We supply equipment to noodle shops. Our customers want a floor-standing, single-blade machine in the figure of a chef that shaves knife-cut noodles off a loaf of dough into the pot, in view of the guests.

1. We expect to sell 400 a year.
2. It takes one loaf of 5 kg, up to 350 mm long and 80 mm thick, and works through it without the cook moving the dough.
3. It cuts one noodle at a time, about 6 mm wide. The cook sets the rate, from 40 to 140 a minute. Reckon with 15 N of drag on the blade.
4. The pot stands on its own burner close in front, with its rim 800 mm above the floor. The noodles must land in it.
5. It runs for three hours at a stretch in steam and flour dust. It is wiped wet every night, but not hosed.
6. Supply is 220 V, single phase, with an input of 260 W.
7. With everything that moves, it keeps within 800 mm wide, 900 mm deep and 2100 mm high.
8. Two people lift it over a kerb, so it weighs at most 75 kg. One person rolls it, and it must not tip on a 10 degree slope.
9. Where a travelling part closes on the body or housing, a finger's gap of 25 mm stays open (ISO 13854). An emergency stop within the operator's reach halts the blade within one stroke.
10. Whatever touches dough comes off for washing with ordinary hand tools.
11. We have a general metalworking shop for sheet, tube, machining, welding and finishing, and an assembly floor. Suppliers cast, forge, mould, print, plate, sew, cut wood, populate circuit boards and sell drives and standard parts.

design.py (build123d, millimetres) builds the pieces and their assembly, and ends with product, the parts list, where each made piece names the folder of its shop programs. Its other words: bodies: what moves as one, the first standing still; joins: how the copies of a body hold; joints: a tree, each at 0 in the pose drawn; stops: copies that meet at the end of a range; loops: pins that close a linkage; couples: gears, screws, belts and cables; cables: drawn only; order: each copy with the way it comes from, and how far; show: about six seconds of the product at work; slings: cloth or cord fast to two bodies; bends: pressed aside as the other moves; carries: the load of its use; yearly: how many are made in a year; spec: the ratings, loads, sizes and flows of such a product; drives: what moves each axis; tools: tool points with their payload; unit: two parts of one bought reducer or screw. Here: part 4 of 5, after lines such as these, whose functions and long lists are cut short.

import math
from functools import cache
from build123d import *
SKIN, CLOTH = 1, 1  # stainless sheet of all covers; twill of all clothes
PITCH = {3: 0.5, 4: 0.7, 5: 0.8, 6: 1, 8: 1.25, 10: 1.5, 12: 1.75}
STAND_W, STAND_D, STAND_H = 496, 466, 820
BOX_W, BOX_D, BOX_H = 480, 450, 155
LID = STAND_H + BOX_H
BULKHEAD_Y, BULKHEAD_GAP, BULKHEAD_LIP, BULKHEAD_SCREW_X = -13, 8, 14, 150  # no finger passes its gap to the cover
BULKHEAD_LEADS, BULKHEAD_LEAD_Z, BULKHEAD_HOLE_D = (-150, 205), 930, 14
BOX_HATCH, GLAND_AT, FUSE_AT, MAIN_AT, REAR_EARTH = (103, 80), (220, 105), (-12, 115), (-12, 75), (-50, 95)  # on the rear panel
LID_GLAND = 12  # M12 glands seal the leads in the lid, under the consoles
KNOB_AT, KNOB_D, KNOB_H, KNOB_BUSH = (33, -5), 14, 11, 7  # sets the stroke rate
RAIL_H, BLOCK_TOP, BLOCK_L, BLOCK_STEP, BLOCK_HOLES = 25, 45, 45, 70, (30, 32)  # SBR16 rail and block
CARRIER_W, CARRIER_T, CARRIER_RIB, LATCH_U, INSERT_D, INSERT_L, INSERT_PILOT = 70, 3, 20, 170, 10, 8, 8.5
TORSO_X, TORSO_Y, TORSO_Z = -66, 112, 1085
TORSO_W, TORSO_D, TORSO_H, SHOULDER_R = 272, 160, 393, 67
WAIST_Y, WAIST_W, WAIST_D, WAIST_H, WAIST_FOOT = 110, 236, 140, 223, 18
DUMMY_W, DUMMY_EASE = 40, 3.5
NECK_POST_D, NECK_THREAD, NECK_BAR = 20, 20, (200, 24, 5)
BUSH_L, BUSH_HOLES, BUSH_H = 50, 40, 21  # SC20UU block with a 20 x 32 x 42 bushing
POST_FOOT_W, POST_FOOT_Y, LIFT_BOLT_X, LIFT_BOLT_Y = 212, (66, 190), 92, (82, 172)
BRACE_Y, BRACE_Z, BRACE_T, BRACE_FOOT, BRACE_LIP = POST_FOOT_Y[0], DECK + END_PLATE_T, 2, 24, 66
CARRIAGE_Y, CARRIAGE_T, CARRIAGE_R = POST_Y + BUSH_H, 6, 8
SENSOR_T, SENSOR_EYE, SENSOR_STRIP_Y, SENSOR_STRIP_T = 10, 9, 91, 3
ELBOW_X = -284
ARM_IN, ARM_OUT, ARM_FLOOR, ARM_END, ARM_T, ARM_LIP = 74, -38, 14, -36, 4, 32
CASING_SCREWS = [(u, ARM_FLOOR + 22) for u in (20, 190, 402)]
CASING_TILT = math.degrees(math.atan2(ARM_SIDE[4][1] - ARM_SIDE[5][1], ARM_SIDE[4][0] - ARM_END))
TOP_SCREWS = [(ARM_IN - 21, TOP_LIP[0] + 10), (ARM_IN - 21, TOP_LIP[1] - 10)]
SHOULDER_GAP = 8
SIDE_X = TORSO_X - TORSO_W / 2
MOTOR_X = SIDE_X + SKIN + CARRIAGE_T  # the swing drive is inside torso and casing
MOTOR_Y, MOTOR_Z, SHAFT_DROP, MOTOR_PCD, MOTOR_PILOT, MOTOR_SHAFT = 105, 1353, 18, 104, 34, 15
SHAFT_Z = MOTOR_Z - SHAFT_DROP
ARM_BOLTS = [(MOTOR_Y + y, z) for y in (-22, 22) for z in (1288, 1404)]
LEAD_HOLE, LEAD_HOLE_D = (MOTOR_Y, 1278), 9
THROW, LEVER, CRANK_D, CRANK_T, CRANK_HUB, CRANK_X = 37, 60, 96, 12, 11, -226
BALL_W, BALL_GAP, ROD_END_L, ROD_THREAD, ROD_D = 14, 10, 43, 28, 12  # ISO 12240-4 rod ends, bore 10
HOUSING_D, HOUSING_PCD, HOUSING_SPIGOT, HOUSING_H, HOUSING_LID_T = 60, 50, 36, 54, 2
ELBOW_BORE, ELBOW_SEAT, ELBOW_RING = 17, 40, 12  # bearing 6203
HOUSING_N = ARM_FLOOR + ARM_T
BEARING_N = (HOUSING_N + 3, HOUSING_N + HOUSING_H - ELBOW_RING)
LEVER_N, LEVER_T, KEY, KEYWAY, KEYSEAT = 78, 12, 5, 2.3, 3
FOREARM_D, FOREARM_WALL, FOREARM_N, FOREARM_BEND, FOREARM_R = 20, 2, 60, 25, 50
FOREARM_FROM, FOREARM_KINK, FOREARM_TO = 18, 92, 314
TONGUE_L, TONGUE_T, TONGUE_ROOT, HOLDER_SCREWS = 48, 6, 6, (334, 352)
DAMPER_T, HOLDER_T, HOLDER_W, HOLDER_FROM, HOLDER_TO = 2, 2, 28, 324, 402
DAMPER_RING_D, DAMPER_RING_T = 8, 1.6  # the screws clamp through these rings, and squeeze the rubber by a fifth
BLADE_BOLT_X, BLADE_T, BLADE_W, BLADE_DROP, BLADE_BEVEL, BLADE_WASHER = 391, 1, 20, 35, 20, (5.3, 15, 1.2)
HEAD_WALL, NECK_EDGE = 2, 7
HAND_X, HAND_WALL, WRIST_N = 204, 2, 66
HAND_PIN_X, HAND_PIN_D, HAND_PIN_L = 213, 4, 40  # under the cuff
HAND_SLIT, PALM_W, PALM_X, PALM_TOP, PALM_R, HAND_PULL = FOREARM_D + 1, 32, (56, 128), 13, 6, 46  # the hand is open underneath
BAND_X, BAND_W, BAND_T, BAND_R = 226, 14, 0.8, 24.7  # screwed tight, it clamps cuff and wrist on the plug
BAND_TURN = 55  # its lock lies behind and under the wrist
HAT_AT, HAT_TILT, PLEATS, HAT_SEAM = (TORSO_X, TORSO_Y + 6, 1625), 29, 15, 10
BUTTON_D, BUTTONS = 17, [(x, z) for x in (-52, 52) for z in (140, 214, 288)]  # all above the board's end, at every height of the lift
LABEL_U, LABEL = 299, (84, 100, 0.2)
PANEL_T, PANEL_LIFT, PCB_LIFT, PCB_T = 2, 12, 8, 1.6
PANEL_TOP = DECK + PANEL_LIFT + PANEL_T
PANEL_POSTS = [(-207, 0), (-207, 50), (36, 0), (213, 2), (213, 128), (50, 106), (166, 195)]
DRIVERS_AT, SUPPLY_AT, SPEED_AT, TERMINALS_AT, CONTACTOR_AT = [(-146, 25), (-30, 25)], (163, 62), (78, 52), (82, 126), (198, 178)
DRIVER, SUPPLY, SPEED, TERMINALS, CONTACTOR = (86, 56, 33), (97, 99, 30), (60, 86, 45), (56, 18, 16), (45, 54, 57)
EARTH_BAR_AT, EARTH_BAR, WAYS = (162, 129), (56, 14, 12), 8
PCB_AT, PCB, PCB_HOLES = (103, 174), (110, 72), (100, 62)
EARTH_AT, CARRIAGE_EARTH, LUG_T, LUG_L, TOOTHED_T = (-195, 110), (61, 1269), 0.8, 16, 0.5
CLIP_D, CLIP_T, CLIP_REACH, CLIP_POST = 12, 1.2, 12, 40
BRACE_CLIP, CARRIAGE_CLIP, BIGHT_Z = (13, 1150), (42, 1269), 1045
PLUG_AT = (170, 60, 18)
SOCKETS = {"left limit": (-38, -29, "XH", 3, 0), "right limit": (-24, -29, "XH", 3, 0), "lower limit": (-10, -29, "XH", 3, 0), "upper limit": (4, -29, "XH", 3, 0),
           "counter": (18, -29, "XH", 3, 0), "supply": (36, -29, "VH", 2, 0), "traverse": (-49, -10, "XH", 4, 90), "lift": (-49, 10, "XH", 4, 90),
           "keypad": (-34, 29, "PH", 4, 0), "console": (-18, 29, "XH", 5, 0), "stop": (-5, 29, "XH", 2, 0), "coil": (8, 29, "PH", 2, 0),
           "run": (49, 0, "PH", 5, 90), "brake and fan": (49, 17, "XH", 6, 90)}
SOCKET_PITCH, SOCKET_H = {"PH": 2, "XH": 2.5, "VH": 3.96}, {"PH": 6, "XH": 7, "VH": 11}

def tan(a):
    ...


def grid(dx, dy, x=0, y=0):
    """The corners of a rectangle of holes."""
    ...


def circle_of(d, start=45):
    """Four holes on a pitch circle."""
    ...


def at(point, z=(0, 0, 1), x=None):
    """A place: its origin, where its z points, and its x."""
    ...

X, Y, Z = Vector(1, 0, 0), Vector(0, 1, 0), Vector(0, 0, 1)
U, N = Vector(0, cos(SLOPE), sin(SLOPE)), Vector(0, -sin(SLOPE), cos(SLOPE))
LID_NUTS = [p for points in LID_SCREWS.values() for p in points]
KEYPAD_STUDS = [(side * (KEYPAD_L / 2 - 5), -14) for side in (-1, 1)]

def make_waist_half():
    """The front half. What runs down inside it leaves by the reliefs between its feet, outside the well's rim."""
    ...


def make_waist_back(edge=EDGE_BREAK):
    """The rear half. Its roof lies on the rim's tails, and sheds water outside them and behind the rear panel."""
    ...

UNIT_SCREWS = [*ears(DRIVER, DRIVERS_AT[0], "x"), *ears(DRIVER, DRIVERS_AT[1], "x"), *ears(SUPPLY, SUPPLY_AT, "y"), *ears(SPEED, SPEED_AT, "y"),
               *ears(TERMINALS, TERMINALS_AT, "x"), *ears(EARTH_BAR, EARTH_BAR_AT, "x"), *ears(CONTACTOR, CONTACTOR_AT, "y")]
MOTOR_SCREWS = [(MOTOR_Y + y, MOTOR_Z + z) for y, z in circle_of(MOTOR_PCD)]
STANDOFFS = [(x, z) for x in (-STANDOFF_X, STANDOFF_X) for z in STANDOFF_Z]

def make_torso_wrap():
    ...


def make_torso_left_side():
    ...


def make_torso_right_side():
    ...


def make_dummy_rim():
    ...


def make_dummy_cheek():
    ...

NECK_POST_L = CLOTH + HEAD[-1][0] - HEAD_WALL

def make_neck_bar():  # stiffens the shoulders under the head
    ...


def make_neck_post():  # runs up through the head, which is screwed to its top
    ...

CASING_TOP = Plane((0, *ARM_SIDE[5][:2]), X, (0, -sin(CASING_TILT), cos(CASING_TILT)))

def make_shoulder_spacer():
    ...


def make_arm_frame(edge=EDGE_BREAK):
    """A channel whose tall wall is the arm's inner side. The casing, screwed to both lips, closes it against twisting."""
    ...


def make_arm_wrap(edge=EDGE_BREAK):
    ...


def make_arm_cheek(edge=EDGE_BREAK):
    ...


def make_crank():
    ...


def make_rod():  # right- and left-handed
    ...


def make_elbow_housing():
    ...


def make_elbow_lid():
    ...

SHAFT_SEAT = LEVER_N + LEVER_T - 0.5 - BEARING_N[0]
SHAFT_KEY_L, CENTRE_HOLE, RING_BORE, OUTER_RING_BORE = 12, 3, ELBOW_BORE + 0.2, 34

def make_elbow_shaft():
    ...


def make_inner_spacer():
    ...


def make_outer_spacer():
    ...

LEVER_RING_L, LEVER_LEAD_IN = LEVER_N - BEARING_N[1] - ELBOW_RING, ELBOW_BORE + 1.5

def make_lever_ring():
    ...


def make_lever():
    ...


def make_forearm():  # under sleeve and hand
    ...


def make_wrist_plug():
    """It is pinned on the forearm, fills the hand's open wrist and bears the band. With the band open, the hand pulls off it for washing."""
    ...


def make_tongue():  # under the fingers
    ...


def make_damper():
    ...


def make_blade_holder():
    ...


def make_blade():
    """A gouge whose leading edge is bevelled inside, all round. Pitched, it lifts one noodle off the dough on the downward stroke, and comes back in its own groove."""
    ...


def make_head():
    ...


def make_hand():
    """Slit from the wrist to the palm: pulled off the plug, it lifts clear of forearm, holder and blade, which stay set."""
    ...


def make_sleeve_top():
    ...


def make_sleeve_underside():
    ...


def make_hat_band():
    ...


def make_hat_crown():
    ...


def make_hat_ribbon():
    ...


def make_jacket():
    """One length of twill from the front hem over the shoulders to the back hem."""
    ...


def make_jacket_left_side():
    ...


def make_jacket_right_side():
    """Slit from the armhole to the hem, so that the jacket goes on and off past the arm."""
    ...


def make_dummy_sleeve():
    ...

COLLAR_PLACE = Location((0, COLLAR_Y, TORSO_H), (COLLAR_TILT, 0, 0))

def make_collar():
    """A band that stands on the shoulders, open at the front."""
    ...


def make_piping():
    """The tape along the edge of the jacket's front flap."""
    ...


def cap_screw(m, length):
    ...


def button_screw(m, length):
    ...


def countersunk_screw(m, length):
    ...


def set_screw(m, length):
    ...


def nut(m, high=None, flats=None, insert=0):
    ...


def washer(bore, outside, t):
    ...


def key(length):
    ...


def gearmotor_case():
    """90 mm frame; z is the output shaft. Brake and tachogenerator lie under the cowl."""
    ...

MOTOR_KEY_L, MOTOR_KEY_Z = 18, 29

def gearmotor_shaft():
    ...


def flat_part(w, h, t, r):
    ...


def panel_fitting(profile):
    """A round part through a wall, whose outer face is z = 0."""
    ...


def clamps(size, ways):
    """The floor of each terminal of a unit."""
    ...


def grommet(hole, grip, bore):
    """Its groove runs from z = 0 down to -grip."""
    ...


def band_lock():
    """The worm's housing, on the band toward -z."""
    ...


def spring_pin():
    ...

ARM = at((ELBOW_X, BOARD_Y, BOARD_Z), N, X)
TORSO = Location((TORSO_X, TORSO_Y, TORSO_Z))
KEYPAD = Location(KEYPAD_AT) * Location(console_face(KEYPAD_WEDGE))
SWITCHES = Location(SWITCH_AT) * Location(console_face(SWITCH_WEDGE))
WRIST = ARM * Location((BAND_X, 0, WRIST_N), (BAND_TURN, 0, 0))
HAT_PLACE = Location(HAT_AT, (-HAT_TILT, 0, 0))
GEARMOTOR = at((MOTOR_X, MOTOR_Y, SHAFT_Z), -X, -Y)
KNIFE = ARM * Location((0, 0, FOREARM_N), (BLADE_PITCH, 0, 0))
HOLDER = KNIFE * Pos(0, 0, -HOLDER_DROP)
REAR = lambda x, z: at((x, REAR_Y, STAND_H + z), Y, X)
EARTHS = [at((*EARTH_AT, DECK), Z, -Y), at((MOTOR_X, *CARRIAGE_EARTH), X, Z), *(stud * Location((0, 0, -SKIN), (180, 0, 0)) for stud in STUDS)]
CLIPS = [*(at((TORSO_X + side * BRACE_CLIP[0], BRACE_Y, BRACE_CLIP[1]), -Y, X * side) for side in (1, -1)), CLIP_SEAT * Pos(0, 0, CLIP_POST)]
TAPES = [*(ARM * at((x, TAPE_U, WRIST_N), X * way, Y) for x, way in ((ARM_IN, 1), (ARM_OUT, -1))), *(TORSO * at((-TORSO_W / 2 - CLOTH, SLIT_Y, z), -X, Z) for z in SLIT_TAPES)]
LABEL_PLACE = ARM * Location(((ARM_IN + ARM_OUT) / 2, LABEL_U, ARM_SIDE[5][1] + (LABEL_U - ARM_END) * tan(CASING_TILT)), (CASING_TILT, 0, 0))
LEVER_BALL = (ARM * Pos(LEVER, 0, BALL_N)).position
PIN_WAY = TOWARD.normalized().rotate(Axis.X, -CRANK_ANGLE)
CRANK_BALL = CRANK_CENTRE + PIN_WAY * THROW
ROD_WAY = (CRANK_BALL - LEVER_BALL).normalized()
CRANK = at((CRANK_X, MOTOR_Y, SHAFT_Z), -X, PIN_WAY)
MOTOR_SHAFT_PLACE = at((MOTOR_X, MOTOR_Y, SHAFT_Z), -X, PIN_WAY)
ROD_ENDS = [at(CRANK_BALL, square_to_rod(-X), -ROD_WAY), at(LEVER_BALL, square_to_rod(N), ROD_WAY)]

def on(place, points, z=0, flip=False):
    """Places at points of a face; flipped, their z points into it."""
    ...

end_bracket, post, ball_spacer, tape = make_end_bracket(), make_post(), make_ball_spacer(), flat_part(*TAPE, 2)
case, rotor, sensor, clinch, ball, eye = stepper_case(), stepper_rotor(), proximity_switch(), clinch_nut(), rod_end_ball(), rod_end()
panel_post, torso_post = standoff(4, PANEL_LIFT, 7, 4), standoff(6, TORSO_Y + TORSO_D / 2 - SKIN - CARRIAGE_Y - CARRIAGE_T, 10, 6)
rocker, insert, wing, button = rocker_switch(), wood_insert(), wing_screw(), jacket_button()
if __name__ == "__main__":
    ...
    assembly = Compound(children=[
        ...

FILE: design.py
        REAR(*GLAND_AT) * panel_fitting([(8, -8), (16, -8), (16, 0), (21, 0), (21, 3.5), (15, 3.5), (15, 6), (21, 6), (21, 20), (15, 25), (8, 25)]),  # Cable gland-1
        REAR(*GLAND_AT) * Pos(0, 0, -SKIN - 5) * nut(16, 5, 20),  # Gland nut-1
        Pos(TORSO_X, WAIST_Y, LID) * make_waist_half(),  # Waist half-1
        Pos(TORSO_X, WAIST_Y, LID) * make_waist_back(),  # Waist back-1

        GEARMOTOR * gearmotor_case(),  # Gearmotor case-1
        MOTOR_SHAFT_PLACE * gearmotor_shaft(),  # Gearmotor shaft-1
        *[at((SIDE_X + SKIN, y, z), -X) * countersunk_screw(6, 20) for y, z in MOTOR_SCREWS],  # Gearmotor screw
        TORSO * Pos(-TORSO_W / 2, 0, 0) * make_torso_right_side(),  # Torso right side-1
        Pos(SIDE_X - SHOULDER_GAP, MOTOR_Y, SHAFT_Z) * make_shoulder_spacer(),  # Shoulder spacer-1
        ARM * make_arm_frame(),  # Arm frame-1
        at((MOTOR_X, *LEAD_HOLE), X) * grommet(LEAD_HOLE_D, CARRIAGE_T + SKIN + SHOULDER_GAP + ARM_T, 4),  # Shoulder grommet-1
        *[at((ELBOW_X + ARM_IN - ARM_T, y, z), -X) * cap_screw(6, 20) for y, z in ARM_BOLTS],  # Arm bolt
        MOTOR_SHAFT_PLACE * Pos(MOTOR_SHAFT / 2 - KEYSEAT, 0, MOTOR_KEY_Z) * key(MOTOR_KEY_L),  # Crank key-1
        CRANK * make_crank(),  # Crank-1
        CRANK * at((MOTOR_SHAFT / 2 + 8, 0, -CRANK_HUB / 2), X) * set_screw(6, 6),  # Crank set screw-1
        *[place * ball_spacer for place in (CRANK * Pos(THROW, 0, CRANK_T), ARM * Pos(LEVER, 0, LEVER_N - BALL_GAP))],  # Ball spacer
        at(CRANK_BALL, -X) * ball,  # Upper ball-1
        at(LEVER_BALL, N) * ball,  # Lower ball-1
        *[at(centre + way * BALL_W / 2, way) * cap_screw(10, 35) for centre, way in ((CRANK_BALL, -X), (LEVER_BALL, -N))],  # Ball bolt
        ROD_ENDS[0] * eye,  # Upper rod end-1
        ROD_ENDS[1] * eye,  # Lower rod end-1
        at((CRANK_BALL + LEVER_BALL) / 2, ROD_WAY) * make_rod(),  # Rod-1
        ROD_ENDS[0] * at((ROD_END_L, 0, 0), X) * nut(10, 5),  # Upper rod nut-1
        ROD_ENDS[1] * at((ROD_END_L, 0, 0), X) * nut(10, 5),  # Lower rod nut-1
        ARM * Pos(0, 0, HOUSING_N) * make_elbow_housing(),  # Elbow housing-1
        *[place * button_screw(5, 12) for place in on(ARM, circle_of(HOUSING_PCD), ARM_FLOOR, True)],  # Housing screw
        *[ARM * Pos(0, 0, n) * washer(25, ELBOW_SEAT, ELBOW_RING) for n in BEARING_N],  # Elbow bearing outer
        *[ARM * Pos(0, 0, n) * washer(ELBOW_BORE, 24.4, ELBOW_RING) for n in BEARING_N],  # Elbow bearing inner
        ARM * Pos(0, 0, BEARING_N[0] + ELBOW_RING) * make_inner_spacer(),  # Inner spacer-1
        ARM * Pos(0, 0, BEARING_N[0] + ELBOW_RING) * make_outer_spacer(),  # Outer spacer-1
        ARM * Pos(0, 0, HOUSING_N + HOUSING_H) * make_elbow_lid(),  # Elbow lid-1
        *[place * button_screw(5, 10) for place in on(ARM, circle_of(HOUSING_PCD), HOUSING_N + HOUSING_H + HOUSING_LID_T)],  # Elbow lid screw
        ARM * Pos(0, 0, BEARING_N[0]) * make_elbow_shaft(),  # Elbow shaft-1
        ARM * Pos(ELBOW_BORE / 2 - KEYSEAT, 0, BEARING_N[0] + SHAFT_SEAT - SHAFT_KEY_L / 2) * key(SHAFT_KEY_L),  # Elbow key-1
        ARM * Pos(0, 0, LEVER_N - LEVER_RING_L) * make_lever_ring(),  # Lever ring-1
        ARM * Pos(0, 0, LEVER_N) * make_lever(),  # Lever-1
        ARM * Pos(0, 0, LEVER_N + LEVER_T) * washer(13, 24, 2.5),  # Elbow washer-1
        ARM * Pos(0, 0, LEVER_N + LEVER_T + 2.5) * nut(12, insert=3.6),  # Elbow nut-1
        ARM * make_forearm(),  # Forearm-1
        KNIFE * Pos(FOREARM_TO, 0, 0) * make_tongue(),  # Tongue-1
        HOLDER * Pos(HOLDER_FROM, 0, 0) * make_damper(),  # Damper-1
        *[place * washer(5.3, DAMPER_RING_D, DAMPER_RING_T) for place in on(HOLDER, [(x, 0) for x in HOLDER_SCREWS])],  # Damper ring
        HOLDER * Pos(HOLDER_FROM, 0, 0) * make_blade_holder(),  # Blade holder-1
        *[place * button_screw(5, 10) for place in on(HOLDER, [(x, 0) for x in HOLDER_SCREWS], -HOLDER_T, True)],  # Holder screw
        HOLDER * Pos(BLADE_BOLT_X, 0, 0) * make_blade(),  # Blade-1
        HOLDER * Location((BLADE_BOLT_X, 0, -HOLDER_T), (180, 0, 0)) * button_screw(5, 12),  # Blade bolt-1
        HOLDER * Pos(BLADE_BOLT_X, 0, BLADE_T) * washer(*BLADE_WASHER),  # Blade washer-1
        HOLDER * Pos(BLADE_BOLT_X, 0, BLADE_T + BLADE_WASHER[2]) * nut(5, insert=1.5),  # Blade nut-1
        ARM * make_arm_wrap(),  # Arm wrap-1
        ARM * Pos(ARM_OUT, 0, 0) * make_arm_cheek(),  # Arm cheek-1
        *[ARM * place * button_screw(4, 6) for place in [*(at((ARM_OUT, u, n), -X) for u, n in CASING_SCREWS), *on(Location(CASING_TOP), TOP_SCREWS)]],  # Casing screw
        LABEL_PLACE * flat_part(*LABEL, 3),  # Warning label-1

        *[at((TORSO_X + x, CARRIAGE_Y + CARRIAGE_T, z), Y) * torso_post for x, z in STANDOFFS],  # Torso standoff
        TORSO * make_torso_wrap(),  # Torso wrap-1
        *[at((TORSO_X + x, TORSO_Y + TORSO_D / 2, z), Y) * button_screw(6, 10) for x, z in STANDOFFS],  # Torso screw
        TORSO * Pos(TORSO_W / 2 - SKIN, 0, 0) * make_torso_left_side(),  # Torso left side-1
        TORSO * Pos(TORSO_W / 2, 0, 0) * make_dummy_rim(),  # Dummy rim-1
        TORSO * Pos(TORSO_W / 2 + DUMMY_W - SKIN, 0, 0) * make_dummy_cheek(),  # Dummy cheek-1
        TORSO * Pos(0, 0, TORSO_H - SKIN - NECK_BAR[2]) * make_neck_bar(),  # Neck bar-1
        TORSO * Pos(0, 0, TORSO_H) * make_neck_post(),  # Neck post-1
        TORSO * Location((0, 0, TORSO_H - SKIN - NECK_BAR[2]), (180, 0, 0)) * cap_screw(8, 20),  # Neck screw-1
        TORSO * Pos(0, 0, TORSO_H + NECK_POST_L + HEAD_WALL) * washer(8.4, 16, 1.6),  # Head washer-1
        TORSO * Pos(0, 0, TORSO_H + NECK_POST_L + HEAD_WALL + 1.6) * button_screw(8, 20),  # Head screw-1
        TORSO * Pos(0, 0, TORSO_H + CLOTH) * make_head(),  # Head-1
        ARM * Pos(HAND_X, 0, FOREARM_N) * make_hand(),  # Hand-1
        ARM * Pos(0, 0, WRIST_N) * make_sleeve_top(),  # Sleeve top-1
        ARM * Pos(0, 0, WRIST_N) * make_sleeve_underside(),  # Sleeve underside-1
        *[place * tape for place in TAPES],  # Hook-and-loop tape
        ARM * Pos(HAND_X, 0, WRIST_N) * make_wrist_plug(),  # Wrist plug-1
        ARM * Pos(HAND_PIN_X, 0, WRIST_N - HAND_PIN_L / 2) * spring_pin(),  # Hand pin-1
        WRIST * at((0, 0, 0), X) * washer(2 * BAND_R, 2 * (BAND_R + BAND_T), BAND_W),  # Wrist band-1
        WRIST * band_lock(),  # Wrist band lock-1
        TORSO * make_jacket(),  # Jacket-1
        TORSO * make_jacket_left_side(),  # Jacket left side-1
        TORSO * make_jacket_right_side(),  # Jacket right side-1
        TORSO * Pos(TORSO_W / 2 + CLOTH, 0, 0) * make_dummy_sleeve(),  # Dummy sleeve-1
        TORSO * COLLAR_PLACE * make_collar(),  # Collar-1
        TORSO * make_piping(),  # Piping-1
        *[TORSO * at((x, -TORSO_D / 2 - CLOTH, z), -Y) * button for x, z in BUTTONS],  # Button
        HAT_PLACE * make_hat_band(),  # Hat band-1
        HAT_PLACE * make_hat_crown(),  # Hat crown-1
        HAT_PLACE * make_hat_ribbon(),  # Hat ribbon-1
    ])


# ---------------------------------------------------------------- The product

def copies(name, last, first=1):
    return [f"{name}-{k}" for k in range(first, last + 1)]


def one(*names):
    return [f"{name}-1" for name in names]


def made(material, finish, *names, **more):
    return {name: {"folder": name.lower().replace(" ", "_"), "material": material, "finish": finish, **more} for name in names}


def standard(size, *names, **more):
    return {name: {"bought": size, **more} for name in names}


def unit(name, material, finish, grams, threads=(), **more):
    return {"bought": name, "material": material, "finish": finish, "grams": grams, **({"threads": list(threads)} if threads else {}), **more}


def thread(m, start, end, male=False, pitch=None):
    return {"male": male, "d": m, "pitch": pitch or PITCH[m], "from": list(start), "to": list(end)}


def threads_in(points, m, start, end):
    return [thread(m, (x, y, start), (x, y, end)) for x, y in points]


def put(names, way=None, travel=40, **more):
    names = [names] if isinstance(names, str) else names
    return {"put": names, **({"from": [round(v, 5) for v in way], "travel": travel} if way is not None else {}), **more}


def group(name, way, travel, *steps):
    return [{"group": name, "steps": list(steps)}, put(f"@{name}", way, travel)]


def joined(how, first, others):
    return [[first, other, how] for other in others]


def point(place, *local):
    return [round(v, 3) for v in (place * Pos(*local)).position]


STAINLESS, STEEL, BLACK, WHITE, RED = "stainless steel 304", "mild steel S235", "black paint", "#f1f1f5 fabric", "#b3262c fabric"
GEARMOTOR_NAME = "AC gear motor 90 mm, 220 V 150 W, 1400 rpm, geared 10:1, with tachogenerator, 24 V power-off brake of 0.5 N m and thermal protector"
STEPPER_NAME, SENSOR_NAME = "stepper motor NEMA 23 x 56, 1.2 N m, 2.8 A", "inductive proximity switch 24 V NPN, 5 mm, with plug"
KEYPAD_NAME, SCREW_NAME = "keypad with display 5 V 0.5 W, serial, with brass inserts M3", "lead screw Tr16x2 with machined end and bronze flange nut"
BAND_NAME, SEAL_NAME = "worm-drive band clamp 45 to 52 mm, 14 wide", "self-adhesive U edge seal of closed-cell EPDM for 1 mm sheet, with unequal legs"
BLOCK_NAME = "covered terminal block with 8 lever clamps, bridged as 2, 3 and 3, 250 V 15 A"
CASTOR_NAME, IDLER_NAME = "swivel castor 50 mm with brake, stem M10", "idler pulley HTD 5M 20 teeth with ball bearings"
CLINCH_GRADE, CLINCH_STEEL = "hardened 400-series stainless, for stainless sheet", "stainless steel 420"

pieces = {
    **made(STEEL, BLACK, "Top rail", "Top side rail", "Bearer", "Lift bearer", "Leg", "Low rail", "Low side rail", "Castor plate", "Pedestal foot", "Pedestal", "Carrier"),
    **made(STEEL, "zinc steel", "Chassis", "Slide plate", "End bracket", "Motor bracket", "Idler bracket", "Belt clamp", "Post foot", "Post cap", "Nut block",
           "Post brace", "Brace bar", "Switch strip", "Carriage", "Carriage rib", "Carriage strut", "Shoulder spacer", "Elbow lid"),
    **made("galvanised steel DX51D", "zinc steel", "Electrical plate", "Bulkhead"),
    **made("free-cutting steel 11SMnPb30", "zinc steel", "Ball spacer", "Rod"),
    **made("aluminium 6061-T6", "aluminium", "Neck post", "Drive column", "Thrust housing"),
    **made("steel C45", "zinc steel", "Crank", "Elbow housing", "Elbow shaft"),
    **made("steel C45", "blackened steel", "Inner spacer", "Outer spacer", "Lever ring"),
    **made("hardened shaft steel", "chrome", "Post"),
    **made(STAINLESS, STAINLESS, "Box cover", "Rear panel", "Hatch", "Handle", "Handle plate", "Neck bar", "Keypad housing", "Keypad back", "Switch housing", "Switch back", "Waist half", "Torso wrap", "Torso left side", "Torso right side",
           "Well rim", "Waist back", "Box hatch", "Apron clamp", "Dummy rim", "Dummy cheek", "Arm frame", "Arm wrap", "Arm cheek", "Lever", "Forearm", "Tongue", "Blade holder"),
    **made("stainless steel 420", "stainless steel 420", "Blade"),
    **made("rubber EPDM", "black rubber", "Damper"),
    **made("foam", "black rubber", "Hatch gasket"),
    **made("plywood", "#efe9d3 paint", "Board", "Board ledge"),
    **made("fabric", "#b4b5b6 fabric", "Apron"),
    **made("PP", "clear", "Dust strip", flexible=True),
    **made("acetal (POM)", "white plastic", "Wrist plug"),
    **made("PVC", "#f0d2b9 plastic", "Head"),
    **made("PVC", "#f6efc6 plastic", "Hand"),
    **made("fabric", WHITE, "Jacket", "Jacket left side", "Jacket right side", "Dummy sleeve", "Hat band", "Hat crown"),
    **made("fabric", RED, "Collar", "Piping", "Hat ribbon"),
    **made("fabric", "#a3303b fabric", "Sleeve top", "Sleeve underside"),
    **made("FR4", "green", "Control board"),

    **standard("ISO4762 M3x10", "Sensor screw"), **standard("ISO4762 M4x8", "Bracket screw"), **standard("ISO4762 M4x12", "Clamp screw"),
    **standard("ISO4762 M5x12", "Strip screw", "Brace screw"), **standard("ISO4762 M5x16", "Rail screw", "Block screw", "Stepper screw"), **standard("ISO4762 M5x20", "Lead nut screw"),
    **standard("ISO4762 M4x16", "Thrust screw"), **standard("ISO4762 M6x12", "Pedestal screw"), **standard("ISO4762 M6x16", "Carriage screw"),
    **standard("ISO4762 M6x20", "Arm bolt"), **standard("ISO4762 M8x20", "Post cap screw", "Chassis bolt", "Neck screw"),
    **standard("ISO4762 M8x35", "Lift bolt"), **standard("ISO4762 M10x35", "Ball bolt"),
    **standard("ISO7380 M3x5", "Keypad screw"), **standard("ISO7380 M3x6", "Control board screw"),
    **standard("ISO7380 M4x6", "Unit screw", "Earth screw", "Cover screw", "Lid screw", "Casing screw", "Bulkhead screw", "Rear panel screw", finish=STAINLESS),
    **standard("ISO7380 M4x8", "Plate screw", "Clip screw", "Hatch screw", finish=STAINLESS), **standard("TAPPING 3.5x9.5", "Apron screw", finish=STAINLESS),
    **standard("ISO7380 M4x25", "Fan screw", finish=STAINLESS), **standard("ISO7380 M5x8", "Handle screw", finish=STAINLESS),
    **standard("ISO7380 M5x10", "Elbow lid screw", "Holder screw", finish=STAINLESS),
    **standard("ISO7380 M5x12", "Housing screw", "Blade bolt", finish=STAINLESS), **standard("ISO7380 M6x10", "Torso screw"),
    **standard("ISO7380 M8x20", "Head screw"), **standard("ISO7380 M8x40", "Idler bolt"),
    **standard("ISO10642 M4x16", "Column screw"), **standard("ISO10642 M6x20", "Gearmotor screw"), **standard("ISO10642 M8x20", "Post foot screw"),
    **standard("ISO4026 M4x6", "Pulley set screw"), **standard("ISO4026 M6x6", "Crank set screw"),
    **standard("ISO10511 M4", "Earth nut", "Fan nut"), **standard("ISO7040 M5", "Rail nut", "Stepper nut", "Blade nut", finish=STAINLESS),
    **standard("ISO7040 M8", "Chassis nut", "Lift bolt nut", "Idler nut"), **standard("ISO7040 M12", "Elbow nut"), **standard("ISO4035 M10", "Upper rod nut"),
    **standard("ISO7089 M8", "Head washer"), **standard("ISO7089 M12", "Elbow washer"), **standard("GLAND M12", "Lid gland"),
    **standard("CLINCH M4", "Clip nut", "Unit nut"), **standard("STANDOFF M3x10", "Board standoff"), **standard("SWITCH rocker", "Rocker switch", "Main switch"),
    **standard("BEARING 6001", "Screw bearing outer", "Screw bearing inner"), **standard("BEARING 6203", "Elbow bearing outer", "Elbow bearing inner"),

    "Lower rod nut": unit("thin nut DIN 439 M10 left-hand", "steel", "zinc steel", 5, [thread(10, (0, 0, 0), (0, 0, 5))]),
    "Weld nut": unit("weld nut DIN 929 M10", STEEL, "steel", 10, [thread(10, (0, 0, 0), (0, 0, 8))]),
    "Castor fork": unit(CASTOR_NAME, "steel", "zinc steel", 130, [thread(10, (0, 0, 0), (0, 0, 14), True)]),
    "Castor wheel": unit(CASTOR_NAME, "TPU", "#303032 plastic", 45),
    "Traverse rail": unit("supported round linear rail SBR16 x 340", "hardened shaft steel", "steel", 870),
    "Rail block": unit("linear ball bearing block SBR16UU", "aluminium", "aluminium", 150, threads_in(grid(*BLOCK_HOLES), 5, BLOCK_TOP, BLOCK_TOP - 12)),
    "Buffer": unit("rubber buffer 15 x 12 with stud M4", "rubber", "black rubber", 6, [thread(4, (0, 0, 0), (0, 0, -6), True)]),
    "Stepper case": unit(STEPPER_NAME, "steel", "#2a2a2c paint", 520),
    "Stepper rotor": unit(STEPPER_NAME, "steel", "steel", 180),
    "Drive pulley": unit("timing pulley HTD 5M 20 teeth, bore 8", "aluminium", "aluminium", 40, [thread(4, (4, 0, -12.5), (11, 0, -12.5))]),
    "Idler pulley": unit(IDLER_NAME, "aluminium", "aluminium", 35),
    "Idler sleeve": unit(IDLER_NAME, "steel", "steel", 14),
    "Belt": unit("timing belt HTD 880-5M-15", "rubber", "black rubber", 50),
    "Board insert": unit("screw-in insert for wood M6 x 8", STAINLESS, STAINLESS, 3, [thread(6, (0, 0, 0), (0, 0, INSERT_L)), thread(INSERT_D, (0, 0, 0), (0, 0, INSERT_L), True, -2)]),
    "Wing screw": unit("wing screw DIN 316 M6x10", STAINLESS, STAINLESS, 13, [thread(6, (0, 0, 0), (0, 0, -10), True)]),
    "Stop collar": unit("clamp shaft collar 20 x 40 x 14 with its screw", "steel", "blackened steel", 100),
    "Bushing block": unit("linear ball bearing block SC20UU", "aluminium", "aluminium", 270, [thread(6, (x, BUSH_H, z), (x, BUSH_H - 12, z)) for x, z in grid(BUSH_HOLES, BUSH_HOLES)]),
    "Lead screw": unit(SCREW_NAME, "steel C45", "steel", 380, [thread(12, (0, 0, -9), (0, 0, 0), True, 1)]),
    "Lead nut": unit(SCREW_NAME, "phosphor bronze", "bronze", 270),
    "Screw lock nut": unit("bearing lock nut M12x1", "steel", "blackened steel", 9, [thread(12, (0, 0, -8), (0, 0, 0), pitch=1)]),
    "Circlip": unit("circlip DIN 472 28x1.2", "spring steel", "blackened steel", 2, flexible=True),
    "Coupling": unit("clamp coupling 20 x 25, bores 8 and 8, with its screws", "aluminium", "aluminium", 18),
    "Limit switch": unit(SENSOR_NAME, "ABS", "#d9a520 plastic", 30),
    "Stroke counter": unit(SENSOR_NAME, "ABS", "#d9a520 plastic", 30),
    "Plate standoff": unit("hexagon spacer M4 x 12, male and female", "brass", "brass", 4, [thread(4, (0, 0, 0), (0, 0, -4), True), thread(4, (0, 0, PANEL_LIFT), (0, 0, PANEL_LIFT - 8))]),
    "Clip standoff": unit("hexagon spacer M4 x 40, male and female", "steel", "zinc steel", 12, [thread(4, (0, 0, 0), (0, 0, -5), True), thread(4, (0, 0, CLIP_POST), (0, 0, CLIP_POST - 8))]),
    "Cable clip": unit("rubber-lined P-clip 12 mm", "steel", "black rubber", 4),
    "Damper ring": unit("spacer ring 5.3 x 8 x 1.6", STAINLESS, STAINLESS, 0.4),
    "Blade washer": unit("large washer ISO 7093 M5, 5.3 x 15 x 1.2", STAINLESS, STAINLESS, 1.5),
    "Hand pin": unit("spring pin ISO 8752 4x40", STAINLESS, STAINLESS, 2.5),
    "Hook-and-loop tape": unit("hook-and-loop tape 25 x 60, both halves", "fabric", "white fabric", 1),
    "Wrist band": unit(BAND_NAME, STAINLESS, STAINLESS, 20, flexible=True),
    "Wrist band lock": unit(BAND_NAME, STAINLESS, STAINLESS, 8),
    "Earth washer": unit("toothed lock washer DIN 6798 A 4.3", STAINLESS, STAINLESS, 0.2),
    "Torso standoff": unit("hexagon spacer M6 x 22, male and female", "steel", "zinc steel", 13, [thread(6, (0, 0, 0), (0, 0, -6), True), thread(6, (0, 0, 22), (0, 0, 10))]),
    "Stepper driver": unit("stepper driver 24 V, 4 A peak", "aluminium", "#222426 paint", 210),
    "Power supply": unit("enclosed power supply 220 V to 24 V 75 W", "aluminium", "aluminium", 250),
    "Speed controller": unit("speed controller 220 V 200 W with run capacitor, tacho input and isolated 0 to 5 V set-point input", "ABS V0", "#d8d8d0 plastic", 300),
    "Terminal block": unit(BLOCK_NAME, "PA6 V0", "black plastic", 41),
    "Short terminal bridge": unit(BLOCK_NAME, "copper", "tin", 1),
    "Long terminal bridge": unit(BLOCK_NAME, "copper", "tin", 1.5),
    "Earth bar": unit("earth terminal bar with 8 screw clamps for 0.5 to 4 mm2", "brass", "brass", 60),
    "Contactor": unit("contactor 9 A, 4 poles, coil 24 V DC", "PA6 V0", "#8a8d90 plastic", 220),
    "Lid nut": unit(f"closed-end self-clinching nut M4, {CLINCH_GRADE}", CLINCH_STEEL, STAINLESS, 1.2, [thread(4, (0, 0, -0.9), (0, 0, 5.2))]),
    "Hatch nut": unit(f"self-clinching nut M4, {CLINCH_GRADE}", CLINCH_STEEL, STAINLESS, 0.6, [thread(4, (0, 0, 2), (0, 0, -0.9))]),
    "Earth stud": unit(f"self-clinching stud M4x8, {CLINCH_GRADE}", CLINCH_STEEL, STAINLESS, 0.8, [thread(4, (0, 0, 2), (0, 0, 8), True)]),
    "Lid gland nut": unit("plastic nut M12x1.5", "PA6", "black plastic", 1, [thread(LID_GLAND, (0, 0, 0), (0, 0, 5), pitch=1.5)]),
    "Long edge seal": unit(f"{SEAL_NAME}, 347 long", "foam", "black rubber", 5),
    "Short edge seal": unit(f"{SEAL_NAME}, 215 long", "foam", "black rubber", 3),
    "Bulkhead grommet": unit("rubber grommet for a 14 mm hole, bore 10", "rubber", "black rubber", 1),
    "Fan": unit("fan 80 x 80 x 15, 24 V 2 W, with plug", "PBT-GF30", "black plastic", 60),
    "Shoulder grommet": unit("long rubber grommet for a 9 mm hole, bore 4", "rubber", "black rubber", 1),
    "Earth lug": unit("ring terminal M4 for 1.5 mm2", "copper", "tin", 1),
    "Mains plug": unit("mains plug GB 1002 with 30 mA residual-current breaker, 250 V 10 A, with earth", "PA6 V0", "black plastic", 120),
    "Keypad": unit(KEYPAD_NAME, "ABS", "#15161c plastic", 220, threads_in(KEYPAD_STUDS, 3, 0, 5)),
    "Keypad display": unit(KEYPAD_NAME, "glass", "#55645a plastic", 10),
    "Mode key": unit(KEYPAD_NAME, "PC", "#b9bac4 plastic", 1),
    "Jog key": unit(KEYPAD_NAME, "PC", "#c2bd8c plastic", 1),
    "Speed potentiometer": unit("potentiometer 16 mm, 10 kohm, with knurled 6 mm shaft", "steel", "zinc steel", 7, [thread(KNOB_BUSH, (0, 0, -SKIN), (0, 0, 3), True, 0.75)]),
    "Potentiometer nut": unit("panel nut M7x0.75", "steel", "zinc steel", 1, [thread(KNOB_BUSH, (0, 0, 0), (0, 0, 2), pitch=0.75)]),
    "Speed knob": unit("push-on knob 14 mm for a knurled 6 mm shaft", "ABS", "#b9bac4 plastic", 2),
    "Stop button": unit("latching emergency stop button 22 mm, IP65, 2 NC, 250 V 10 A", "PA6", "#c0281e plastic", 60, [thread(22, (0, 0, 0), (0, 0, -10), True, 1.5)]),
    "Stop button nut": unit("ring nut M22x1.5", "PA6", "black plastic", 2, [thread(22, (0, 0, 0), (0, 0, 6), pitch=1.5)]),
    "Fuse holder": unit("panel fuse holder 5 x 20 with time-lag fuse 3.15 A 250 V", "bakelite", "black plastic", 8, [thread(12, (0, 0, 0), (0, 0, -8), True, 1)]),
    "Fuse holder nut": unit("plastic nut M12x1", "PA6", "black plastic", 1, [thread(12, (0, 0, 0), (0, 0, 3), pitch=1)]),
    "Cable gland": unit("cable gland M16 with strain relief", "PA6", "black plastic", 8, [thread(16, (0, 0, 0), (0, 0, -8), True, 1.5)]),
    "Gland nut": unit("plastic nut M16x1.5", "PA6", "black plastic", 1, [thread(16, (0, 0, 0), (0, 0, 5), pitch=1.5)]),
    "Gearmotor case": unit(GEARMOTOR_NAME, "aluminium", "#9aa0a6 paint", 5000, threads_in([(x, y + SHAFT_DROP) for x, y in circle_of(MOTOR_PCD)], 6, 0, -16)),
    "Gearmotor shaft": unit(GEARMOTOR_NAME, "steel", "steel", 260),
    "Crank key": unit("parallel key DIN 6885 A 5x5x18", "steel C45", "steel", 3),

    "Elbow key": unit("parallel key DIN 6885 A 5x5x12", "steel C45", "steel", 2),
    "Upper rod end": unit("rod end bearing SI10, M10", "steel", "zinc steel", 60, [thread(10, (ROD_END_L, 0, 0), (ROD_END_L - 20, 0, 0))]),
    "Upper ball": unit("rod end bearing SI10, M10", "bearing steel 100Cr6", "steel", 16),
    "Lower rod end": unit("rod end bearing SIL10, M10 left-hand", "steel", "zinc steel", 60, [thread(10, (ROD_END_L, 0, 0), (ROD_END_L - 20, 0, 0))]),
    "Lower ball": unit("rod end bearing SIL10, M10 left-hand", "bearing steel 100Cr6", "steel", 16),
    "Warning label": unit("self-adhesive vinyl warning label 84 x 100", "PVC", "#ecd93c plastic", 2, flexible=True),
    "Button": unit("four-hole sew-on button 17 mm", "melamine", "#b3262c plastic", 1),
}

TORSO_SHELL = one("Torso wrap", "Torso left side", "Dummy rim", "Dummy cheek", "Neck bar", "Neck post", "Neck screw", "Head washer", "Head screw")
CLOTHES = one("Jacket", "Jacket left side", "Jacket right side", "Dummy sleeve", "Collar", "Piping", "Hat band", "Hat crown", "Hat ribbon") + copies("Button", 6) + copies("Hook-and-loop tape", 4)
bodies = {
    "frame": one("Chassis"),
    "torso": [*one("Carriage", "Carriage strut", "Nut block", "Lead nut", "Gearmotor case", "Torso right side", "Shoulder spacer", "Shoulder grommet", "Arm frame", "Arm wrap", "Arm cheek", "Warning label", "Elbow housing",
                   "Elbow lid", "Outer spacer", "Stroke counter", "Head", "Sleeve top", "Sleeve underside"), *TORSO_SHELL, *CLOTHES,
              *copies("Carriage rib", 2), *copies("Bushing block", 4), *copies("Carriage screw", 20), *copies("Lead nut screw", 4), *copies("Gearmotor screw", 4), *copies("Arm bolt", 4),
              *copies("Housing screw", 4), *copies("Elbow lid screw", 4), *copies("Elbow bearing outer", 2), *copies("Casing screw", 5), *copies("Sensor screw", 10, 9),
              *copies("Torso standoff", 4), *copies("Torso screw", 4), "Earth washer-2", "Earth lug-2", "Earth screw-2", "Clip standoff-1", "Cable clip-3", "Clip screw-3",
              "Hatch-1", *copies("Hatch nut", 12, 9), *copies("Hatch screw", 12, 9), "Fan-1", *copies("Fan screw", 4), *copies("Fan nut", 4)],
    "lift screw": [*one("Lead screw", "Screw lock nut", "Coupling"), "Stepper rotor-2", *copies("Screw bearing inner", 2)],
    "crank": one("Gearmotor shaft", "Crank key", "Crank", "Crank set screw", "Ball spacer", "Upper ball", "Ball bolt"),
    "rod": one("Rod", "Upper rod end", "Lower rod end", "Upper rod nut", "Lower rod nut"),
    "forearm": [*one("Elbow shaft", "Elbow key", "Inner spacer", "Lever ring", "Lever", "Elbow washer", "Elbow nut", "Lower ball", "Forearm", "Tongue", "Damper", "Blade holder", "Blade",
                     "Blade bolt", "Blade washer", "Blade nut", "Hand", "Wrist plug", "Hand pin", "Wrist band", "Wrist band lock"),
                *copies("Damper ring", 2), "Ball spacer-2", "Ball bolt-2", *copies("Elbow bearing inner", 2), *copies("Holder screw", 2)],
    "board": [*one("Slide plate", "Belt clamp", "Pedestal foot", "Pedestal", "Carrier", "Board", "Board ledge", "Apron", "Apron clamp", "Dust strip"), *copies("Rail block", 4), *copies("Block screw", 16), *copies("Clamp screw", 4),
              *copies("Pedestal screw", 4), *copies("Apron screw", 4), *copies("Board insert", 2), *copies("Wing screw", 2)],
    "drive pulley": one("Stepper rotor", "Drive pulley", "Pulley set screw"),
    "idler": one("Idler pulley"),
}

AT_CORNER = [("Top rail-1", "Low rail-1", 1), ("Top rail-2", "Low rail-2", 1), ("Top rail-1", "Low rail-1", 2), ("Top rail-2", "Low rail-2", 2)]
joins = [
    # MIG welds of stand, pedestal and carriage
    *[[f"Top rail-{i}", f"Top side rail-{j}", "weld"] for i in (1, 2) for j in (1, 2)],
    *[[name, f"Top side rail-{j}", "weld"] for name in ("Bearer-1", *copies("Lift bearer", 2)) for j in (1, 2)],
    *[pair for k, (top, low, side) in enumerate(AT_CORNER, 1) for pair in joined("weld", f"Leg-{k}", [top, f"Top side rail-{side}", low, f"Low side rail-{side}", f"Castor plate-{k}"])],
    *[[f"Castor plate-{k}", f"Weld nut-{k}", "weld"] for k in range(1, 5)],
    *joined("weld", "Pedestal-1", one("Pedestal foot", "Carrier")),
    *joined("weld", "Carriage-1", copies("Carriage rib", 2)), *joined("weld", "Carriage strut-1", one("Carriage", "Carriage rib")),
    # TIG welds in stainless
    *joined("weld", "Torso left side-1", one("Torso wrap", "Dummy rim")), *joined("weld", "Torso wrap-1", one("Neck bar")), *joined("weld", "Dummy rim-1", one("Dummy cheek")),
    *joined("weld", "Keypad housing-1", one("Keypad back")), *joined("weld", "Switch housing-1", one("Switch back")), *joined("weld", "Box cover-1", one("Well rim")),
    *joined("weld", "Arm wrap-1", one("Arm cheek")), *joined("weld", "Forearm-1", one("Lever", "Tongue")),
    *joined("press", "Rear panel-1", [*copies("Hatch nut", 8), "Earth stud-2"]), *joined("press", "Box cover-1", [*copies("Lid nut", len(LID_NUTS)), "Earth stud-1"]),
    *joined("press", "Torso wrap-1", copies("Hatch nut", 12, 9)), *joined("press", "Post brace-1", copies("Clip nut", 2)), *joined("press", "Speed potentiometer-1", one("Speed knob")),
    *joined("press", "Electrical plate-1", copies("Unit nut", len(UNIT_SCREWS)) + copies("Board standoff", 4)),
    *joined("press", "Elbow shaft-1", copies("Elbow bearing inner", 2)), *joined("press", "Forearm-1", one("Hand pin")),
    *joined("snap", "Switch housing-1", copies("Rocker switch", 2)), *joined("snap", "Rear panel-1", one("Main switch")),
    *[[f"Stop collar-{k}", f"Post-{k}", "clamp"] for k in (1, 2)], *joined("clamp", "Coupling-1", ["Lead screw-1", "Stepper rotor-2"]),
    *joined("glue", "Box cover-1", one("Long edge seal", "Short edge seal")),
    *joined("glue", "Board-1", one("Board ledge")), *joined("glue", "Arm wrap-1", one("Warning label")), ["Arm frame-1", "Hook-and-loop tape-1", "glue"], ["Arm cheek-1", "Hook-and-loop tape-2", "glue"],
    *[pair for k in (1, 2) for pair in joined("sew", f"Hook-and-loop tape-{k}", one("Sleeve top", "Sleeve underside"))], *joined("sew", "Jacket right side-1", copies("Hook-and-loop tape", 4, 3)),
    *joined("sew", "Jacket-1", one("Jacket left side", "Jacket right side", "Collar", "Piping") + copies("Button", 6)), *joined("sew", "Jacket left side-1", one("Dummy sleeve")),
    *joined("sew", "Hat band-1", one("Hat crown", "Hat ribbon")), *joined("sew", "Sleeve top-1", one("Sleeve underside")),
    *joined("clamp", "Hand-1", one("Wrist plug")), *joined("clamp", "Wrist band-1", one("Sleeve top", "Sleeve underside")),  # the band draws the slit wrist shut on the plug
    *joined("press", "Hat band-1", one("Head")),  # the band is sewn a little small, and is pulled on tight
]

KEYPAD_UP, SWITCH_UP, KNIFE_UP = (Plane(place).z_dir for place in (KEYPAD, SWITCHES, KNIFE))
order = [
    *[{"group": f"castor plate {k}", "steps": [put(f"Castor plate-{k}"), put(f"Weld nut-{k}", Z)]} for k in range(1, 5)],
    {"group": "stand", "steps": [
        put(copies("Top rail", 2)), put("Top side rail-1", -X), put("Top side rail-2", X), put(["Bearer-1", *copies("Lift bearer", 2)], Z), put(copies("Leg", 4), -Z),
        put("Low rail-1", -Y), put("Low rail-2", Y), put("Low side rail-1", -X), put("Low side rail-2", X), *[put(f"@castor plate {k}", -Z) for k in range(1, 5)],
        *[put([f"Castor fork-{k}", f"Castor wheel-{k}"], -Z) for k in range(1, 5)]]},
    put("@stand"), put("Chassis-1", Z), put(copies("Chassis bolt", 4), Z, 60), put(copies("Chassis nut", 4), -Z),

    {"group": "screw drive", "steps": [
        put(one("Lead screw", "Lead nut")), put("Nut block-1", Z, 190), put(copies("Lead nut screw", 4), -Z), put("Thrust housing-1", -Z, 60),
        *[put([f"Screw bearing outer-{k}", f"Screw bearing inner-{k}"], -Z, 70) for k in (2, 1)], put("Screw lock nut-1", -Z, 60), put("Circlip-1", -Z, 60), put("Coupling-1", -Z),
        put(["Stepper case-2", "Stepper rotor-2"], -Z, 100), put(copies("Stepper screw", 8, 5), -Z, 80)]},
    {"group": "carriage", "steps": [
        put("Carriage-1"), put("Carriage strut-1", X), put(copies("Carriage rib", 2), -Y, 60), put(copies("Bushing block", 4), -Y), put(copies("Carriage screw", 16), Y),
        put("Earth washer-2", X), put("Earth lug-2", X), put("Earth screw-2", X), put(copies("Torso standoff", 4), Y)]},
    {"group": "lift switches", "steps": [put("Switch strip-1"), put(copies("Limit switch", 4, 3), Y), put(copies("Sensor screw", 8, 5), Y, 15)]},
    {"group": "brace", "steps": [put("Post brace-1"), put(copies("Clip nut", 2), Y), put(copies("Cable clip", 2), -Y), put(copies("Clip screw", 2), -Y)]},
    # The lift is built on the bench; the brace's screws are tightened last, with the carriage at the top
    *group("lift", Z, 60, put("Post foot-1"), put(copies("Post", 2), Z), put(copies("Post foot screw", 2), -Z), put("Drive column-1", Z), put(copies("Column screw", 4), -Z),
           put(copies("Stop collar", 2), Z, 320), put("@screw drive", Z, 440), put(copies("Thrust screw", 4), Z), put("@carriage", Z, 300), put(copies("Carriage screw", 20, 17), Y),
           put("Post cap-1", Z), put(copies("Post cap screw", 2), Z), put("@lift switches", -Y, 60), put(copies("Strip screw", 2), Z), put("@brace", -Y, 160), put(copies("Brace screw", 4), Z)),
    put(copies("Brace bar", 2), Z), put(copies("Lift bolt", 4), Z), put(copies("Lift bolt nut", 4), -Z), put("Clip standoff-1", X), put("Cable clip-3", X), put("Clip screw-3", X),

    put(copies("Plate standoff", len(PANEL_POSTS)), Z),
    *group("electrics", Z, 140, put("Electrical plate-1"), put(copies("Unit nut", len(UNIT_SCREWS)) + copies("Board standoff", 4), -Z),
           put(copies("Stepper driver", 2) + one("Power supply", "Speed controller", "Earth bar", "Contactor"), Z),
           put(one("Terminal block", "Short terminal bridge") + copies("Long terminal bridge", 2), Z),
           put(copies("Unit screw", len(UNIT_SCREWS)), Z, 10), put("Control board-1", Z), put(copies("Control board screw", 4), Z)),
    put(copies("Plate screw", len(PANEL_POSTS)), Z, 80), put("Earth washer-1", Z), put("Earth lug-1", Z), put("Earth screw-1", Z), put("Mains plug-1", Z),

    *group("bulkhead", Z, 160, put("Bulkhead-1"), put(copies("Bulkhead grommet", 2), -Y)), put(copies("Bulkhead screw", 3), Z),
    *group("traverse", Z, 80, put(copies("Traverse rail", 2)), put(copies("Rail block", 2), -X, 200), put(copies("Rail block", 4, 3), X, 200)),
    put(copies("Rail screw", 12), Z, 20), put(copies("Rail nut", 12), -Z), put("Slide plate-1", Z), put(copies("Block screw", 16), Z),
    *[step for k, way in ((1, X), (2, -X)) for step in group(f"end stop {k}", Z, 80, put(f"End bracket-{k}"), put(f"Buffer-{k}", way), put(f"Limit switch-{k}", way),
                                                             put(copies("Sensor screw", 2 * k, 2 * k - 1), way))],
    *group("traverse motor", Z, 80, put("Motor bracket-1"), put(one("Stepper case", "Stepper rotor"), -Y), put(copies("Stepper screw", 4), -Y, 70),
           put(copies("Stepper nut", 4), Y), put("Drive pulley-1", Y), put("Pulley set screw-1", Z)),
    *group("idler", Z, 80, put("Idler bracket-1"), put(one("Idler pulley", "Idler sleeve"), -Y), put("Idler bolt-1", -Y, 50), put("Idler nut-1", Y)),
    put(copies("Bracket screw", 8), Z, 70), put("Belt-1", in_place="wound"), put("Belt clamp-1", Z), put(copies("Clamp screw", 4), Z),

    *group("rear panel", Y, 80, put("Rear panel-1"), put(copies("Hatch nut", 8), -Y), put(one("Main switch", "Fuse holder", "Cable gland"), Y), put(one("Fuse holder nut", "Gland nut"), -Y),
           put("Earth stud-2", Y), put("Earth washer-4", -Y), put("Earth lug-4", -Y), put("Earth nut-2", -Y)),
    put(copies("Rear panel screw", 3), Y),

    {"group": "keypad", "steps": [put("Keypad housing-1"), put("Keypad back-1", -X), put(one("Keypad", "Keypad display") + copies("Mode key", 6) + copies("Jog key", 9), KEYPAD_UP),
                                  put(copies("Keypad screw", 2), -KEYPAD_UP, 80), put("Stop button-1", Y, 60), put("Stop button nut-1", path=[Y * -46, Z * -50])]},
    {"group": "switches", "steps": [put("Switch housing-1"), put("Switch back-1", -X), put(copies("Rocker switch", 2), SWITCH_UP),
                                    put("Speed potentiometer-1", -SWITCH_UP, 20), put("Potentiometer nut-1", SWITCH_UP), put("Speed knob-1", SWITCH_UP)]},
    *group("cover", -Y, 480, put("Box cover-1"), put("Well rim-1", Z), put(copies("Lid nut", len(LID_NUTS)), -Z), put("Earth stud-1", Z), put("Handle-1", -X), put("Handle-2", X),
           put("Handle plate-1", X, 20), put("Handle plate-2", -X, 20), put(copies("Handle screw", 2), -X), put(copies("Handle screw", 4, 3), X),
           put(copies("Lid gland", 3), Z), put(copies("Lid gland nut", 3), -Z), put("Earth washer-3", -Z), put("Earth lug-3", -Z), put("Earth nut-1", -Z),
           put("@keypad", Z), put("@switches", Z), put(copies("Lid screw", len(LID_NUTS), 9), Z, 10), put(one("Long edge seal", "Short edge seal"), Y)),
    put(copies("Cover screw", 2), -X), put(copies("Cover screw", 4, 3), X),
    put("Hatch gasket-1", Y), put("Box hatch-1", Y), put(copies("Hatch screw", 8), Y),

    put(one("Gearmotor case", "Gearmotor shaft"), X, 60), put(copies("Gearmotor screw", 4), -X), put("Waist half-1", -Y, 80), put("Waist back-1", path=[Z * 4, Y * 130]),
    put(copies("Lid screw", 4), path=[[0, 0, 60], [0, -300, 0]]), put(copies("Lid screw", 8, 5), path=[[0, 0, 60], [0, 200, 0]]),
    *group("pedestal", Z, 120, put("Pedestal foot-1"), put("Pedestal-1", Z), put("Carrier-1", N)), put(copies("Pedestal screw", 4), Z, 120),
    put("Torso right side-1", -X, 60), put("Shoulder spacer-1", -X, 60),
    {"group": "elbow", "steps": [
        put("Elbow housing-1"), put(one("Elbow bearing outer", "Elbow bearing inner"), N, 70), put("Outer spacer-1", N, 60), put("Inner spacer-1", N, 60),
        put(["Elbow bearing outer-2", "Elbow bearing inner-2"], N), put("Elbow shaft-1", -N, 100), put("Elbow key-1", X), put("Elbow lid-1", N),
        put(copies("Elbow lid screw", 4), N), put("Lever ring-1", N)]},
    *group("arm", -X, 60, put("Arm frame-1"), put("@elbow", N, 100), put(copies("Housing screw", 4), -N), put("Stroke counter-1", -X), put(copies("Sensor screw", 10, 9), -X)),
    put(copies("Arm bolt", 4), -X), put("Shoulder grommet-1", -X, 25), put("Crank key-1", PIN_WAY, 10), put("Crank-1", -X), put("Crank set screw-1", PIN_WAY, 10), put("Ball spacer-1", -X),
    {"group": "rod", "steps": [put("Rod-1"), put("Upper rod nut-1", ROD_WAY), put("Lower rod nut-1", -ROD_WAY), put(one("Upper rod end", "Upper ball"), ROD_WAY),
                               put(one("Lower rod end", "Lower ball"), -ROD_WAY)]},
    {"group": "forearm", "steps": [put("Forearm-1"), put("Tongue-1", X), put("Lever-1", -N), put("Ball spacer-2", -N), put("@rod", -N), put("Ball bolt-2", -N)]},
    put("@forearm", path=[N * 31, X * -25, N * 100]),
    put("Elbow washer-1", N), put("Elbow nut-1", N), put("Ball bolt-1", -X),
    *group("casing", -X, 130, put("Arm wrap-1"), put("Arm cheek-1", -X), put("Warning label-1", N)), put(copies("Casing screw", 3), -X),
    put(copies("Casing screw", 5, 4), N.rotate(Axis.X, CASING_TILT)),
    *group("torso shell", Z, 420, put("Torso left side-1"), put("Dummy rim-1", X), put("Dummy cheek-1", X), put("Torso wrap-1", Z), put(copies("Hatch nut", 12, 9), -Y),
           put("Neck bar-1", -Z), put("Neck post-1", Z), put("Neck screw-1", -Z)),
    put(copies("Torso screw", 4), Y), *group("fan", Y, 40, put("Hatch-1"), put("Fan-1", -Y), put(copies("Fan screw", 4), Y), put(copies("Fan nut", 4), -Y)), put(copies("Hatch screw", 12, 9), Y),

    # Sleeve and jacket are sewn first and then pulled on; they are listed panel by panel
    put("Wrist plug-1", X, 190), put("Hand pin-1", -N, 50), put("Hook-and-loop tape-1", X, 10), put("Hook-and-loop tape-2", -X, 10),
    put("Sleeve underside-1", -N, 80), put("Sleeve top-1", N, 80),
    *group("blade", -KNIFE_UP, 60, put("Blade holder-1"), put("Damper-1", KNIFE_UP), put(copies("Damper ring", 2), KNIFE_UP), put("Blade-1", KNIFE_UP), put("Blade bolt-1", -KNIFE_UP, 15),
           put("Blade washer-1", KNIFE_UP), put("Blade nut-1", KNIFE_UP)), put(copies("Holder screw", 2), -KNIFE_UP),
    # For washing, band and hand come off; with the blade's one nut undone, the sleeve's cuff passes over the holder too
    put("Hand-1", path=[X * HAND_PULL, N * 60]), put("Wrist band-1", in_place="opened"), put("Wrist band lock-1", -N.rotate(Axis.X, BAND_TURN)),
    put("Jacket right side-1", in_place="opened"), put(copies("Hook-and-loop tape", 4, 3), -X, 10), put("Jacket left side-1", X, 60), put("Dummy sleeve-1", X, 60), put("Jacket-1", in_place="opened"),
    put("Collar-1", Z, 80), put("Piping-1", -Y), put(copies("Button", 6), -Y), put("Head-1", Z, 230), put("Head washer-1", Z), put("Head screw-1", Z),
    *group("hat", Z.rotate(Axis.X, -HAT_TILT), 130, put("Hat band-1"), put("Hat ribbon-1", -Z.rotate(Axis.X, -HAT_TILT), 60), put("Hat crown-1", Z.rotate(Axis.X, -HAT_TILT))),

    put("Apron-1", X, 60), put("Apron clamp-1", X), put(copies("Apron screw", 2), X), put("Dust strip-1", -X, 60), put(copies("Apron screw", 4, 3), -X),
    *group("board", N, 15, put("Board-1"), put("Board ledge-1", N), put(copies("Board insert", 2), -N)), put(copies("Wing screw", 2), -N, 60),
]


def course(d, corners, body="frame"):
    """Points and headings of a cable along corners, each rounded to four diameters or what the legs allow."""
    corners = [Vector(*c) for c in corners]
    legs = [b - a for a, b in zip(corners, corners[1:])]
    stops = [(corners[0], legs[0])]
    for k, (a, b) in enumerate(zip(legs, legs[1:])):
        back = min(4 * d * tan(a.get_angle(b) / 2), a.length * (0.48 if k else 0.96), b.length * (0.48 if k < len(legs) - 2 else 0.96))
        stops += [(corners[k + 1] - a.normalized() * back, a), (corners[k + 1] + b.normalized() * back, b)]
    return [[body, [round(v, 2) for v in p], [round(v, 3) for v in way.normalized()]] for p, way in [*stops, (corners[-1], legs[-1])]]


def cable(d, finish, fixed, lifted=None):
    """Between its fixed and its lifted course, a cable hangs in a bight that the lift takes up."""
    return {"d": d, "finish": finish, "through": (course(d, fixed) if fixed else []) + (course(d, lifted, "torso") if lifted else [])}


def up(start, z, *via):
    """From a terminal up to a level, and along it."""
    return [start, (*start[:2], z), *((*p, z) for p in via)]


def hop(start, end, z, *via):
    return [*up(start, z, *via, end[:2]), end]


def terminals(size, place, ways):
    return [(place[0] + x, place[1] + y, PANEL_TOP + z) for x, y, z in clamps(size, ways)]


BLOCK, PSU, POLES, SPEEDS = terminals(TERMINALS, TERMINALS_AT, WAYS), terminals(SUPPLY, SUPPLY_AT, 7), terminals(CONTACTOR, CONTACTOR_AT, 5), terminals(SPEED, SPEED_AT, 7)
BAR = terminals(EARTH_BAR, EARTH_BAR_AT, WAYS)
TRAVERSE_DRIVER, LIFT_DRIVER = (terminals(DRIVER, place, 12) for place in DRIVERS_AT)
PCB_PLUG = {name: (PCB_AT[0] + x, PCB_AT[1] + y, PANEL_TOP + PCB_LIFT + PCB_T + SOCKET_H[series]) for name, (x, y, series, _, _) in SOCKETS.items()}
BROWN, BLUE, EARTH, GREY, SHEATH = "#6b4226 plastic", "#2456b0 plastic", "#7fae2e plastic", "#85888c plastic", "black rubber"
sensor_lead = lambda place, *out: [point(place, 0, -13 - y, SENSOR_T / 2) for y in out]
rear_lead = lambda place, x, *depths: [point(REAR(*place), x, 0, -depth) for depth in depths]
GLAND_X, GLAND_Z, CORD_Y = GLAND_AT[0], STAND_H + GLAND_AT[1], STAND_D / 2 + 6

CORD_END, BEHIND_SUPPLY = (GLAND_X, BOX_D / 2 - 25, GLAND_Z), (GLAND_X, 140)
BESIDE_BRACE, BEFORE_BRACE, BEHIND_BRACE = TORSO_X + POST_FOOT_W / 2 + 6, BRACE_Y - 10, 180
ROUND_BRACE = [(BESIDE_BRACE, 110), (BESIDE_BRACE, BEFORE_BRACE)]
INTO_BRACE = [(BESIDE_BRACE + 10, BEHIND_BRACE - 6), (24, BEHIND_BRACE - 6), (24, SENSOR_STRIP_Y + 8)]
UNDER_MOTOR, TERMINAL_BOX_Z = CARRIAGE_CLIP[1] + 33, SHAFT_Z + 71
lug = lambda k, out=0: point(EARTHS[k], LUG_L + out, 0, TOOTHED_T + 2.3)


def to_torso(d, finish, start, level, dx, dy, *onward, slant=False):
    """Up through one clip of the brace and down through the other, into a bight inside the waist that rolls with the lift, and up through the carriage's clip."""
    eyes = [point(clip, CLIP_REACH, 0, CLIP_D / 2 + CLIP_T) for clip in CLIPS]
    rising, falling, lifted = ((x + way * dx, y + dy) for (x, y, _), way in zip(eyes, (1, -1, 1)))
    top = BRACE_CLIP[1] + 32 + dx
    corner_x = BESIDE_BRACE + 10
    if slant:  # a thick cable climbs to the brace's corner in one wide sweep, in front of the thin ones
        in_box = [*up(start, start[2] + 2 * d), (corner_x, BEFORE_BRACE - 2 * d, level), (*rising, level)]
    else:
        in_box = up(start, level, (corner_x, BEFORE_BRACE), rising)
    return cable(d, finish, [*in_box, (*rising, top), (*falling, top), (*falling, BIGHT_Z)], [(*lifted, BIGHT_Z), (*lifted, UNDER_MOTOR), *onward])


def through_bulkhead(k, dx):
    return [(BULKHEAD_LEADS[k] + dx, BULKHEAD_Y + y) for y in (22, -22)]


# Rails
#   220 V 1.2 A: plug with residual-current breaker, gland, terminal block, fuse and main switch in the live core; then the 24 V supply and, through the contactor, the speed controller.
#     All of it lies behind the bulkhead. Each clamp takes one wire. The block has two for live, three for switched live and three for neutral.
#     The earth bar takes the cord's earth, and a wire each from chassis, rear panel, cover, carriage, supply and speed controller.
#   24 V 3.1 A: from the supply to the control board (0.7 A: sensors, contactor coil, relay, brake, fan) and, through the contactor, to both stepper drivers (1.2 A each).
#   5 V 0.2 A: from the control board's converter to its processor, the keypad, the console and the drivers' inputs.
# Swing motor: speed controller, 0.9 A, 7 x 0.5 mm2 for windings, tachogenerator and earth. The control board closes its run input and gives it a set-point
#   of 0 to 5 V, from the knob: 40 to 140 strokes a minute. One rocker lets the arm swing; the other makes it stop after each stroke, at the top.
# Brake, 0.25 A, and fan, 0.08 A: an output each on the control board, 4 x 0.25 mm2. The fan blows outside air on the gearmotor.
# Steppers: a driver each, 2.8 A, 4 x 0.5 mm2; no brakes or encoders. The board steps sideways only while the blade is beyond the top of the dough.
#   The lift's driver is enabled only while the blade stands, which takes 29 W off the input.
# Four limit switches and the stroke counter: an input each on the control board, 3 x 0.14 mm2.
# The stop button lies in series with the contactor's coil and the brake: it cuts all three drives, and the brake's springs stop the blade within half a stroke.
#   The board drops both too if the counter's pulses fail (a jam, or the motor's thermal protector), and keeps them off until start is pressed.
# The leads of keypad, console and stop button pass the lid in sealed glands, and end in plugs behind the box's hatch.
# A sheathed cable is drawn to one terminal, where its cores go to several side by side; cable ties are left out
cables = [
    cable(7, SHEATH, [(PLUG_AT[0], PLUG_AT[1] + 24, PLUG_AT[2]), (PLUG_AT[0], CORD_Y, PLUG_AT[2]), (GLAND_X, CORD_Y, 120), (GLAND_X, CORD_Y, STAND_H - 60),
                      (GLAND_X, CORD_Y + 42, STAND_H + 20), (GLAND_X, CORD_Y + 42, GLAND_Z), CORD_END]),  # mains cord
    *[cable(2.5, colour, [CORD_END, (*BEHIND_SUPPLY, GLAND_Z + 3 * k), (*clamp[:2], GLAND_Z + 3 * k), clamp])
      for k, colour, clamp in ((1, BROWN, BLOCK[0]), (0, BLUE, BLOCK[5]), (-1, EARTH, BAR[7]))],  # its three cores
    cable(2.5, BROWN, [*up(BLOCK[1], STAND_H + FUSE_AT[1], (BLOCK[1][0], BEHIND_BRACE)), *rear_lead(FUSE_AT, 3, 44, 24)]),  # live to the fuse
    cable(2.5, BROWN, [*rear_lead(FUSE_AT, -3, 24, 44), *rear_lead(MAIN_AT, -1.5, 44, 17)]),  # fuse to main switch
